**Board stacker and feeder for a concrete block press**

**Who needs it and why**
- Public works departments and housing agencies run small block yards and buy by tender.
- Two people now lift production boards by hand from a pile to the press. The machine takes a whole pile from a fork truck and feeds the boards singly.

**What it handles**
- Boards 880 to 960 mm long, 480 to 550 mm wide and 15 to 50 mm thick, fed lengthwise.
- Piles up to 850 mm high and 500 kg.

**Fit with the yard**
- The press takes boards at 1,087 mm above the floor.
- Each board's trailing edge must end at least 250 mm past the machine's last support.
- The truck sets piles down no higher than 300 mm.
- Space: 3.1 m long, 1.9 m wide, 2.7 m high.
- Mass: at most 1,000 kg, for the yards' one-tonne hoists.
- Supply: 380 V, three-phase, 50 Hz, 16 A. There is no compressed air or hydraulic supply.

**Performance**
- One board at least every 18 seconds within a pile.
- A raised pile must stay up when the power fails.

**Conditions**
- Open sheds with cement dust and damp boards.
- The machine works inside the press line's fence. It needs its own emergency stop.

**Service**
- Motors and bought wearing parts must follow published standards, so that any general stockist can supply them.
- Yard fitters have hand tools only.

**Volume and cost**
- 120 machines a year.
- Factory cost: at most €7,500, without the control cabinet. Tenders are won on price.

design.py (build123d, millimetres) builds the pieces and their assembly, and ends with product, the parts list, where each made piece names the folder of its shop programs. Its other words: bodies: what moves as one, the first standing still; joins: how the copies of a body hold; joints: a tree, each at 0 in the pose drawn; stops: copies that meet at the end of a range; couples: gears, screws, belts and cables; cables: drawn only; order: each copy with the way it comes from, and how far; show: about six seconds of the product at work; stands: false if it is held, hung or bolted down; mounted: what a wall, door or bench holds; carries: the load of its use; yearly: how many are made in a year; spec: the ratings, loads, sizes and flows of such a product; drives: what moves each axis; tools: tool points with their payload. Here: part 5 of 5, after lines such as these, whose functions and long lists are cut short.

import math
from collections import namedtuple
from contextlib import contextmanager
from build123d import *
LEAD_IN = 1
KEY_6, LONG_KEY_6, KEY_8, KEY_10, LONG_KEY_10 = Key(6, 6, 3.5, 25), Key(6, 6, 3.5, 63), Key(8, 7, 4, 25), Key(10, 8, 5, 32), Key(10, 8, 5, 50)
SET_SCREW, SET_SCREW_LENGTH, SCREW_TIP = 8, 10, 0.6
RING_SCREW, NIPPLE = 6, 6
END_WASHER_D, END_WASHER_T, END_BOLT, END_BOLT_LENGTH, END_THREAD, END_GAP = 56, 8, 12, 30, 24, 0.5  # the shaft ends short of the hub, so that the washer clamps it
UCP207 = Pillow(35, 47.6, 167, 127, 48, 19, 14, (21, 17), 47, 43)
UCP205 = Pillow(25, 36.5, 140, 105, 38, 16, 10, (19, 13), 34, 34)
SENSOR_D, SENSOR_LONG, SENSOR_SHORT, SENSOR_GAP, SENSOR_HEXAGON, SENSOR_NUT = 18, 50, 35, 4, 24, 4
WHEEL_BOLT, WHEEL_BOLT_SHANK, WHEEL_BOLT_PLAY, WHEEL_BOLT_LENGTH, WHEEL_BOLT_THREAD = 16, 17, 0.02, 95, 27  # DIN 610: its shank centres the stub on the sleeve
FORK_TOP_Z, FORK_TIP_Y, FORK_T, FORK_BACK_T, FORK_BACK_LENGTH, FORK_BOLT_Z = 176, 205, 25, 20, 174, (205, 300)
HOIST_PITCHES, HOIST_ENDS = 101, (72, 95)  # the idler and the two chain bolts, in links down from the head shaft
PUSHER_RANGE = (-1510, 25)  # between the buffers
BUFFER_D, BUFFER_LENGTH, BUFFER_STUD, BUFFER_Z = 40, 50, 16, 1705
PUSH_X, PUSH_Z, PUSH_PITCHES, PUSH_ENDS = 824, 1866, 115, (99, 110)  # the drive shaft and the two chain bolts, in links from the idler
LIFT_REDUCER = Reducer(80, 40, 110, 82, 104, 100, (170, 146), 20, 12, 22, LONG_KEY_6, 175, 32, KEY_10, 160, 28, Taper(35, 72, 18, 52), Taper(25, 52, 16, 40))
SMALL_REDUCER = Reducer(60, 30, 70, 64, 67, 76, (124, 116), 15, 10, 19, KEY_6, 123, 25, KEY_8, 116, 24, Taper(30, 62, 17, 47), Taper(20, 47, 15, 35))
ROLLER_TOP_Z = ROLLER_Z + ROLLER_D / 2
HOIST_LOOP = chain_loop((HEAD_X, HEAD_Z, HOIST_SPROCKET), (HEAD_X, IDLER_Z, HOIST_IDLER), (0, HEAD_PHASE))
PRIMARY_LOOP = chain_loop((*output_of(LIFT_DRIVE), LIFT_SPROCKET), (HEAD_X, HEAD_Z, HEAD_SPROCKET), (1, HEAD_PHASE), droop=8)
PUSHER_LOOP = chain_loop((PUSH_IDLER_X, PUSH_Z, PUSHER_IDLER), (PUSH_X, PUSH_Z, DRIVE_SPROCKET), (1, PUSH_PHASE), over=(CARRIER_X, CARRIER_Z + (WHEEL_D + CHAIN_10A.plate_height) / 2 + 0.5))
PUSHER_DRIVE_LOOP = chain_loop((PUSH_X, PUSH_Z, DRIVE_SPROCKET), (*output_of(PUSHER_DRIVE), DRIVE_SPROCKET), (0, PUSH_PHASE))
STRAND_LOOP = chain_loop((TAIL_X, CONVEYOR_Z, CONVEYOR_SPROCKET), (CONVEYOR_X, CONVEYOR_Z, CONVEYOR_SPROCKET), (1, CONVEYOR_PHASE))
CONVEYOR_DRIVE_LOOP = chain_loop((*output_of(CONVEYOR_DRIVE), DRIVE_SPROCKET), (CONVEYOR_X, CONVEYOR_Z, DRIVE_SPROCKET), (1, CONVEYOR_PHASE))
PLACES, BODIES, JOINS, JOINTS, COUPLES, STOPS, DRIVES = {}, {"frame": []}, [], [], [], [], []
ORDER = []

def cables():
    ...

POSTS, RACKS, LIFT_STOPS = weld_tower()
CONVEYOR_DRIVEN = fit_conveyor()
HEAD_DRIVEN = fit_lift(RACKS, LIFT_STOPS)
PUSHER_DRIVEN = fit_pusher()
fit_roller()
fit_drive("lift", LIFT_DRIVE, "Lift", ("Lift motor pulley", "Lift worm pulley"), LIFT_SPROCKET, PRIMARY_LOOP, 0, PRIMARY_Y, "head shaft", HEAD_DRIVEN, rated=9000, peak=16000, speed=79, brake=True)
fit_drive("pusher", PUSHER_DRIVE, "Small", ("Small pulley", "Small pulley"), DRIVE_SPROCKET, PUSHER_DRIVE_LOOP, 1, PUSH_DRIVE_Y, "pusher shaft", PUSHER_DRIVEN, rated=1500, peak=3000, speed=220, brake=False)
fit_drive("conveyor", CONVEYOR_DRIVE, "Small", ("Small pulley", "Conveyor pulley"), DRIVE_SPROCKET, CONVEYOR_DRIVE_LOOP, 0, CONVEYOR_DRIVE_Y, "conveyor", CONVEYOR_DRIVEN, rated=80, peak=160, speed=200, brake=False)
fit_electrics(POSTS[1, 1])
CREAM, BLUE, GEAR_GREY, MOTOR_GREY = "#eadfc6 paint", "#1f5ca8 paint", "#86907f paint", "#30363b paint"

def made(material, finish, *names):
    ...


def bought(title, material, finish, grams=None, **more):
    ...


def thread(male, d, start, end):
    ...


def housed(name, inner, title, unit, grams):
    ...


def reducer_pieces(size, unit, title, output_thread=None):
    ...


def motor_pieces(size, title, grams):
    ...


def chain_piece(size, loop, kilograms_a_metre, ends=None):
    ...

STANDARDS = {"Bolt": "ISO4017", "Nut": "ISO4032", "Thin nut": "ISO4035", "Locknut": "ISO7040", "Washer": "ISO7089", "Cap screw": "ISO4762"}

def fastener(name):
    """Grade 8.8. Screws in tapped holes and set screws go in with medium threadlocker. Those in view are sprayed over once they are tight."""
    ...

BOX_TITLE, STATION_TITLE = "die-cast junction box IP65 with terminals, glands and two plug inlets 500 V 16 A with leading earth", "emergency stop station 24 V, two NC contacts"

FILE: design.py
PIECES = {
    **made("mild steel S235", CREAM, "Base side", "Base end", "Post", "Cable post", "Post cap", "Cable cap", "Cross member", "Beam", "Top rail", "Beam cap", "Drop",
           "Rod plate", "Open rod plate", "Earth boss", "Rod collar", "Idler cheek", "Drive cheek", "Gusset", "Guide channel", "Lift stop", "Crossbar", "Crossbar cap", "Stop bar", "Roller plate", "Roller lug",
           "Carrier lug", "Head pad", "Clevis", "Mount pad", "Bearing block", "Lift stool", "Lift stool web", "Pusher stool", "Pusher stool web", "Conveyor stool",
           "Conveyor stool web", "Motor slide", "Sensor tab", "Level stay", "Level plate", "Reflector plate", "Cable eye", "Far rail", "Near rail", "Tie", "Head plate", "Toe lug", "Mount block", "Jack lug",
           "Tail plate", "Tail strip", "Chain track", "Return track", "Track hanger", "Arrival tab", "Leg", "Foot", "End washer", "Sprocket sleeve"),
    **made("structural steel S355", "#b39b6c paint", "Rack"),
    **made("mild steel S235", BLUE, "Carriage rail", "Strut", "Upright", "Upright cap", "Wheel sleeve", "Fork sleeve", "Shaft bracket", "Bracket cap", "Anchor leg", "Anchor pad", "Anchor rib",
           "Pusher arm", "Arm cap", "Push pad", "Push plate", "Arm boss", "Spine", "Slider plate", "Anchor lug", "Hanger cheek", "Hanger front", "Arm stop", "Bush housing"),
    **made("structural steel S355", BLUE, "Fork tine", "Fork back"),
    **made("steel C45", BLUE, "Levelling shaft"),
    **made("alloy steel 42CrMo4", CREAM, "Head shaft"),  # bar sold quenched and tempered
    **made("steel C45", CREAM, "Pusher shaft", "Conveyor shaft", "Tail shaft", "Hoist sprocket", "Head sprocket", "Lift sprocket", "Drive sprocket",
           "Conveyor sprocket", "Hoist idler", "Pusher idler", "Pinion", "Roller hub"),
    **made("steel C45", "zinc steel", "Wheel stub", "Clevis pin", "Cheek pin", "Carrier pin", "Roller axle"),
    **made("steel C45", "blackened steel", "Guide wheel", "Hoist chain bolt", "Pusher chain bolt"),
    **made("acetal (POM)", "black plastic", "Wear pad"),
    **made("mild steel S235", "zinc steel", "Short spacer", "Long spacer"),
    **made("mild steel S235", "#5b5047 paint", "Roller tube"),
    **made("hardened shaft steel", "blackened steel", "Guide rod"),
    **made("cast iron", "#cdb583 paint", "Small pulley"),
    **made("cast iron", MOTOR_GREY, "Lift motor pulley", "Lift worm pulley", "Conveyor pulley"),
    **made("phosphor bronze", "bronze", "Idler bush", "Slider bush", "Arm bush"),
    **{name: fastener(name) for name in PLACES if name.rpartition(" ")[0] in STANDARDS},
    "Set screw M8": {"bought": f"ISO4026 M{SET_SCREW}x{SET_SCREW_LENGTH}"},
    "Set screw M6": {"bought": f"ISO4026 M{RING_SCREW}x{RING_SCREW}"},
    "Bearing outer ring": bought("ball bearing 6004-2RS, 20 x 42 x 12", "bearing steel 100Cr6", "steel", 45),
    "Bearing inner ring": bought("ball bearing 6004-2RS, 20 x 42 x 12", "bearing steel 100Cr6", "steel", 24),
    "Levelling bush": bought("flanged bronze bush with graphite plugs, 30 x 38 x 25", "phosphor bronze", "bronze"),
    "Wheel bolt": bought("fit bolt DIN 610 M16 x 95, grade 8.8", "bolt steel 23MnB4", BLUE,
                         threads=thread(True, WHEEL_BOLT, (0, 0, WHEEL_BOLT_THREAD - WHEEL_BOLT_LENGTH - LEAD_IN), (0, 0, -WHEEL_BOLT_LENGTH))),
    "Wheel washer": bought("large washer ISO 7093 M16", "mild steel S235", BLUE),
    "Rod washer": bought("large washer ISO 7093 M24", "mild steel S235", CREAM),
    "Bore circlip": bought("circlip DIN 472 42 x 1.75", "spring steel", "blackened steel", flexible=True),
    "Pin circlip": bought("circlip DIN 471 20 x 1.2", "spring steel", "blackened steel"),
    **{f"Key {key.width}x{key.length}": bought(f"parallel key DIN 6885 A {key.width} x {key.height} x {key.length}", "steel C45", "steel") for key in (KEY_6, LONG_KEY_6, KEY_8, KEY_10, LONG_KEY_10)},
    **housed("Pillow block", "Pillow block ring", "pillow block bearing UCP207", UCP207, (1300, 260)),
    **housed("Small pillow block", "Small pillow block ring", "pillow block bearing UCP205", UCP205, (680, 120)),
    **housed("Flange bearing", "Flange bearing ring", "flange bearing UCF205", UCP205, (690, 120)),
    "Hoist chain": chain_piece("12A-1", HOIST_LOOP, 1.5, HOIST_ENDS),
    "Lift drive chain": chain_piece("12A-1", PRIMARY_LOOP, 1.5),
    "Pusher chain": chain_piece("10A-1", PUSHER_LOOP, 1, PUSH_ENDS),
    "Pusher drive chain": chain_piece("10A-1", PUSHER_DRIVE_LOOP, 1),
    "Conveyor drive chain": chain_piece("10A-1", CONVEYOR_DRIVE_LOOP, 1),
    "Conveyor chain": chain_piece("16A-2", STRAND_LOOP, 5.1) | {"finish": "#cfc6b2 paint"},
    "Lift belt": bought("wedge belt SPA 1000", "rubber CR", "black rubber"),
    "Pusher belt": bought("wedge belt SPA 707", "rubber CR", "black rubber"),
    "Conveyor belt": bought("wedge belt SPA 932", "rubber CR", "black rubber"),
    **reducer_pieces("Lift", LIFT_REDUCER, "foot-mounted worm reducer, 80 centres, 40:1", thread(False, END_BOLT, (0, 0, LIFT_REDUCER.output_end), (0, 0, LIFT_REDUCER.output_end - END_THREAD))),
    **reducer_pieces("Small", SMALL_REDUCER, "foot-mounted worm reducer, 60 centres, 30:1"),
    **motor_pieces("Lift", "brake motor IEC 100L B3, 380 V 2.2 kW 1420 rpm", (14000, 12000, 8000, 1000, 200, 4500)),
    **motor_pieces("Small", "induction motor IEC 80 B3, 380 V 0.75 kW 1390 rpm", (7500, 4500, 3200, 400, 110)),
    "Wiper": bought("rod wiper 40 x 50 x 7", "rubber NBR", "black rubber"),
    "Grease nipple": bought("grease nipple DIN 71412 M6", "free-cutting steel 11SMnPb30", "zinc steel", threads=thread(True, NIPPLE, (0, 0, 0), (0, 0, -5))),
    "Buffer": bought("rubber buffer 40 x 50 with M10 stud", "rubber NR", "black rubber", 110, threads=thread(True, 10, (0, 0, 0), (0, 0, -BUFFER_STUD))),
    "Inductive sensor": bought("inductive proximity sensor M18 x 1, 24 V PNP, 8 mm", "brass C360", "nickel", 90, threads=thread(True, SENSOR_D, (0, 0, 0), (0, 0, -SENSOR_LONG))),
    "Photo sensor": bought("diffuse photoelectric sensor M18 x 1, 24 V PNP, background suppression set from 30 to 400 mm", "brass C360", "nickel", 60, threads=thread(True, SENSOR_D, (0, 0, 0), (0, 0, -SENSOR_SHORT))),
    "Level sensor": bought("polarised retro-reflective laser sensor M18 x 1, class 1, 24 V PNP, 5 m", "brass C360", "nickel", 60, threads=thread(True, SENSOR_D, (0, 0, 0), (0, 0, -SENSOR_SHORT))),
    "Reflector": bought("prismatic reflector 41 x 82", "acrylic", "white plastic"),
    "Sensor nut": bought("sensor locknut M18 x 1", "brass C360", "nickel", threads=thread(False, SENSOR_D, (0, 0, 0), (0, 0, SENSOR_NUT))),
    **{name: bought(f"cable entry grommet IP65 for a 32 hole and {count} cables", "rubber EPDM", "black rubber") for name, count in (("Power seal", 3), ("Signal seal", 5), ("Cap seal", 2))},
    "Small grommet": bought("sealing grommet IP65 for a 16 hole and a 5 cable", "rubber EPDM", "black rubber"),
    "Earth lug": bought("ring terminal M6 for 6 mm2", "copper", "tin"),
    "Eye bush": bought("cable bush for a 25 bore", "rubber EPDM", "black rubber"),
    "Junction box": bought(BOX_TITLE, "aluminium A380", "#d8d5cc paint", 1200),
    "Junction box lid": bought(BOX_TITLE, "aluminium A380", "#d8d5cc paint", 400),
    "Terminal block": bought(BOX_TITLE, "PA6 V0", "grey plastic", 150),
    "Power inlet": bought(BOX_TITLE, "aluminium A380", "grey paint", 200),
    "Signal inlet": bought(BOX_TITLE, "aluminium A380", "grey paint", 160),
    "Stop station": bought(STATION_TITLE, "PC V0", "yellow plastic", 130),
    "Stop button": bought(STATION_TITLE, "PC V0", "red plastic", 30),
}

PAYLOAD = 500  # kg, a pile of boards
LAST_BOARD = ROLLER_TOP_Z - FORK_TOP_Z  # the lift at which the forks are level with the roller

product = {
    "name": "Board stacker for a concrete block press",
    "yearly": 120,
    "pieces": PIECES,
    "bodies": BODIES,
    "joins": JOINS,
    "joints": JOINTS,
    "couples": COUPLES,
    "stops": STOPS,
    "drives": DRIVES,
    "tools": [{"on": "Fork tine-1", "at": [0, 0, FORK_TOP_Z], "payload_kg": PAYLOAD}],  # the pile lies on all four forks of both carriages
    # The cabinet with PLC, inverters and contactors stands apart. Its two cables end in sockets, which go on the pins of the junction box's inlets
    # (500 V, 16 A a pin): 16 pins and earth for motors and brake, 18 and earth for the 24 V. The motors' cables are screened.
    # The tower is open, and works inside the press line's fence. The gate's switch and the operator's stop button on the cabinet are in the stop loop.
    # 380 V three-phase, 10 A, through an isolator, a 16 A breaker and the main contactor, which stays out after a stop or a loss of supply;
    # each inverter limits its motor to the rated force and guards it against overload:
    #   lift motor, 5 A: inverter 1, cable 1 (4 x 1.5 mm2, with earth)
    #   lift brake, 0.3 A: brake contactor, cable 2 (3 x 0.75 mm2); springs close it when the power goes
    #   pusher motor, 2 A: inverter 2, cable 3 (4 x 1 mm2)
    #   conveyor motor, 2 A: inverter 3, cable 4 (4 x 1 mm2)
    # 24 V DC, 1 A, from the cabinet's supply through a 2 A fuse (3 x 0.34 mm2 to each sensor):
    #   pusher home and out: inputs 1 and 2, cables 5 and 6; lift bottom and top: inputs 3 and 4, cables 7 and 8
    #   board level and pile arrived: inputs 5 and 6, cables 9 and 10; the lift rises only while the level beam is clear, so a dirty lens or a broken lead stops it
    #   stop button: two contacts in the safety relay's loop, which drops the main contactor, cable 11 (4 x 0.34 mm2)
    # Cables 12 and 13 are the looms from the terminals to the inlets. Cable 14 (6 mm2) earths the frame at a bare boss; each motor has its own earth core.
    "cables": cables(),
    "order": ORDER,
    "show": [
        {"move": {"conveyor": 540}, "seconds": 1.2, "steady": True},
        {"move": {"lift": LAST_BOARD}, "seconds": 1.4},
        {"move": {"pusher": PUSHER_RANGE[0] + 20}, "seconds": 1.4},
        {"move": {"pusher": 0}, "seconds": 1.2},
        {"move": {"lift": 0}, "seconds": 1.2}],
    "carries": [{"on": [f"Fork tine-{k}" for k in (1, 2, 3, 4)], "newtons": PAYLOAD * 9.81}, {"on": [f"Chain track-{k}" for k in (1, 2, 3, 4)], "newtons": PAYLOAD * 9.81}],
    # The machine is lined up with its press, and the conveyor's foot is anchored to the floor by two M16 bolts.
    "stands": False,
    "mounted": ["Foot-1"],
    "spec": {"grams": 750000, "volts": 380, "watts": 3700},
}
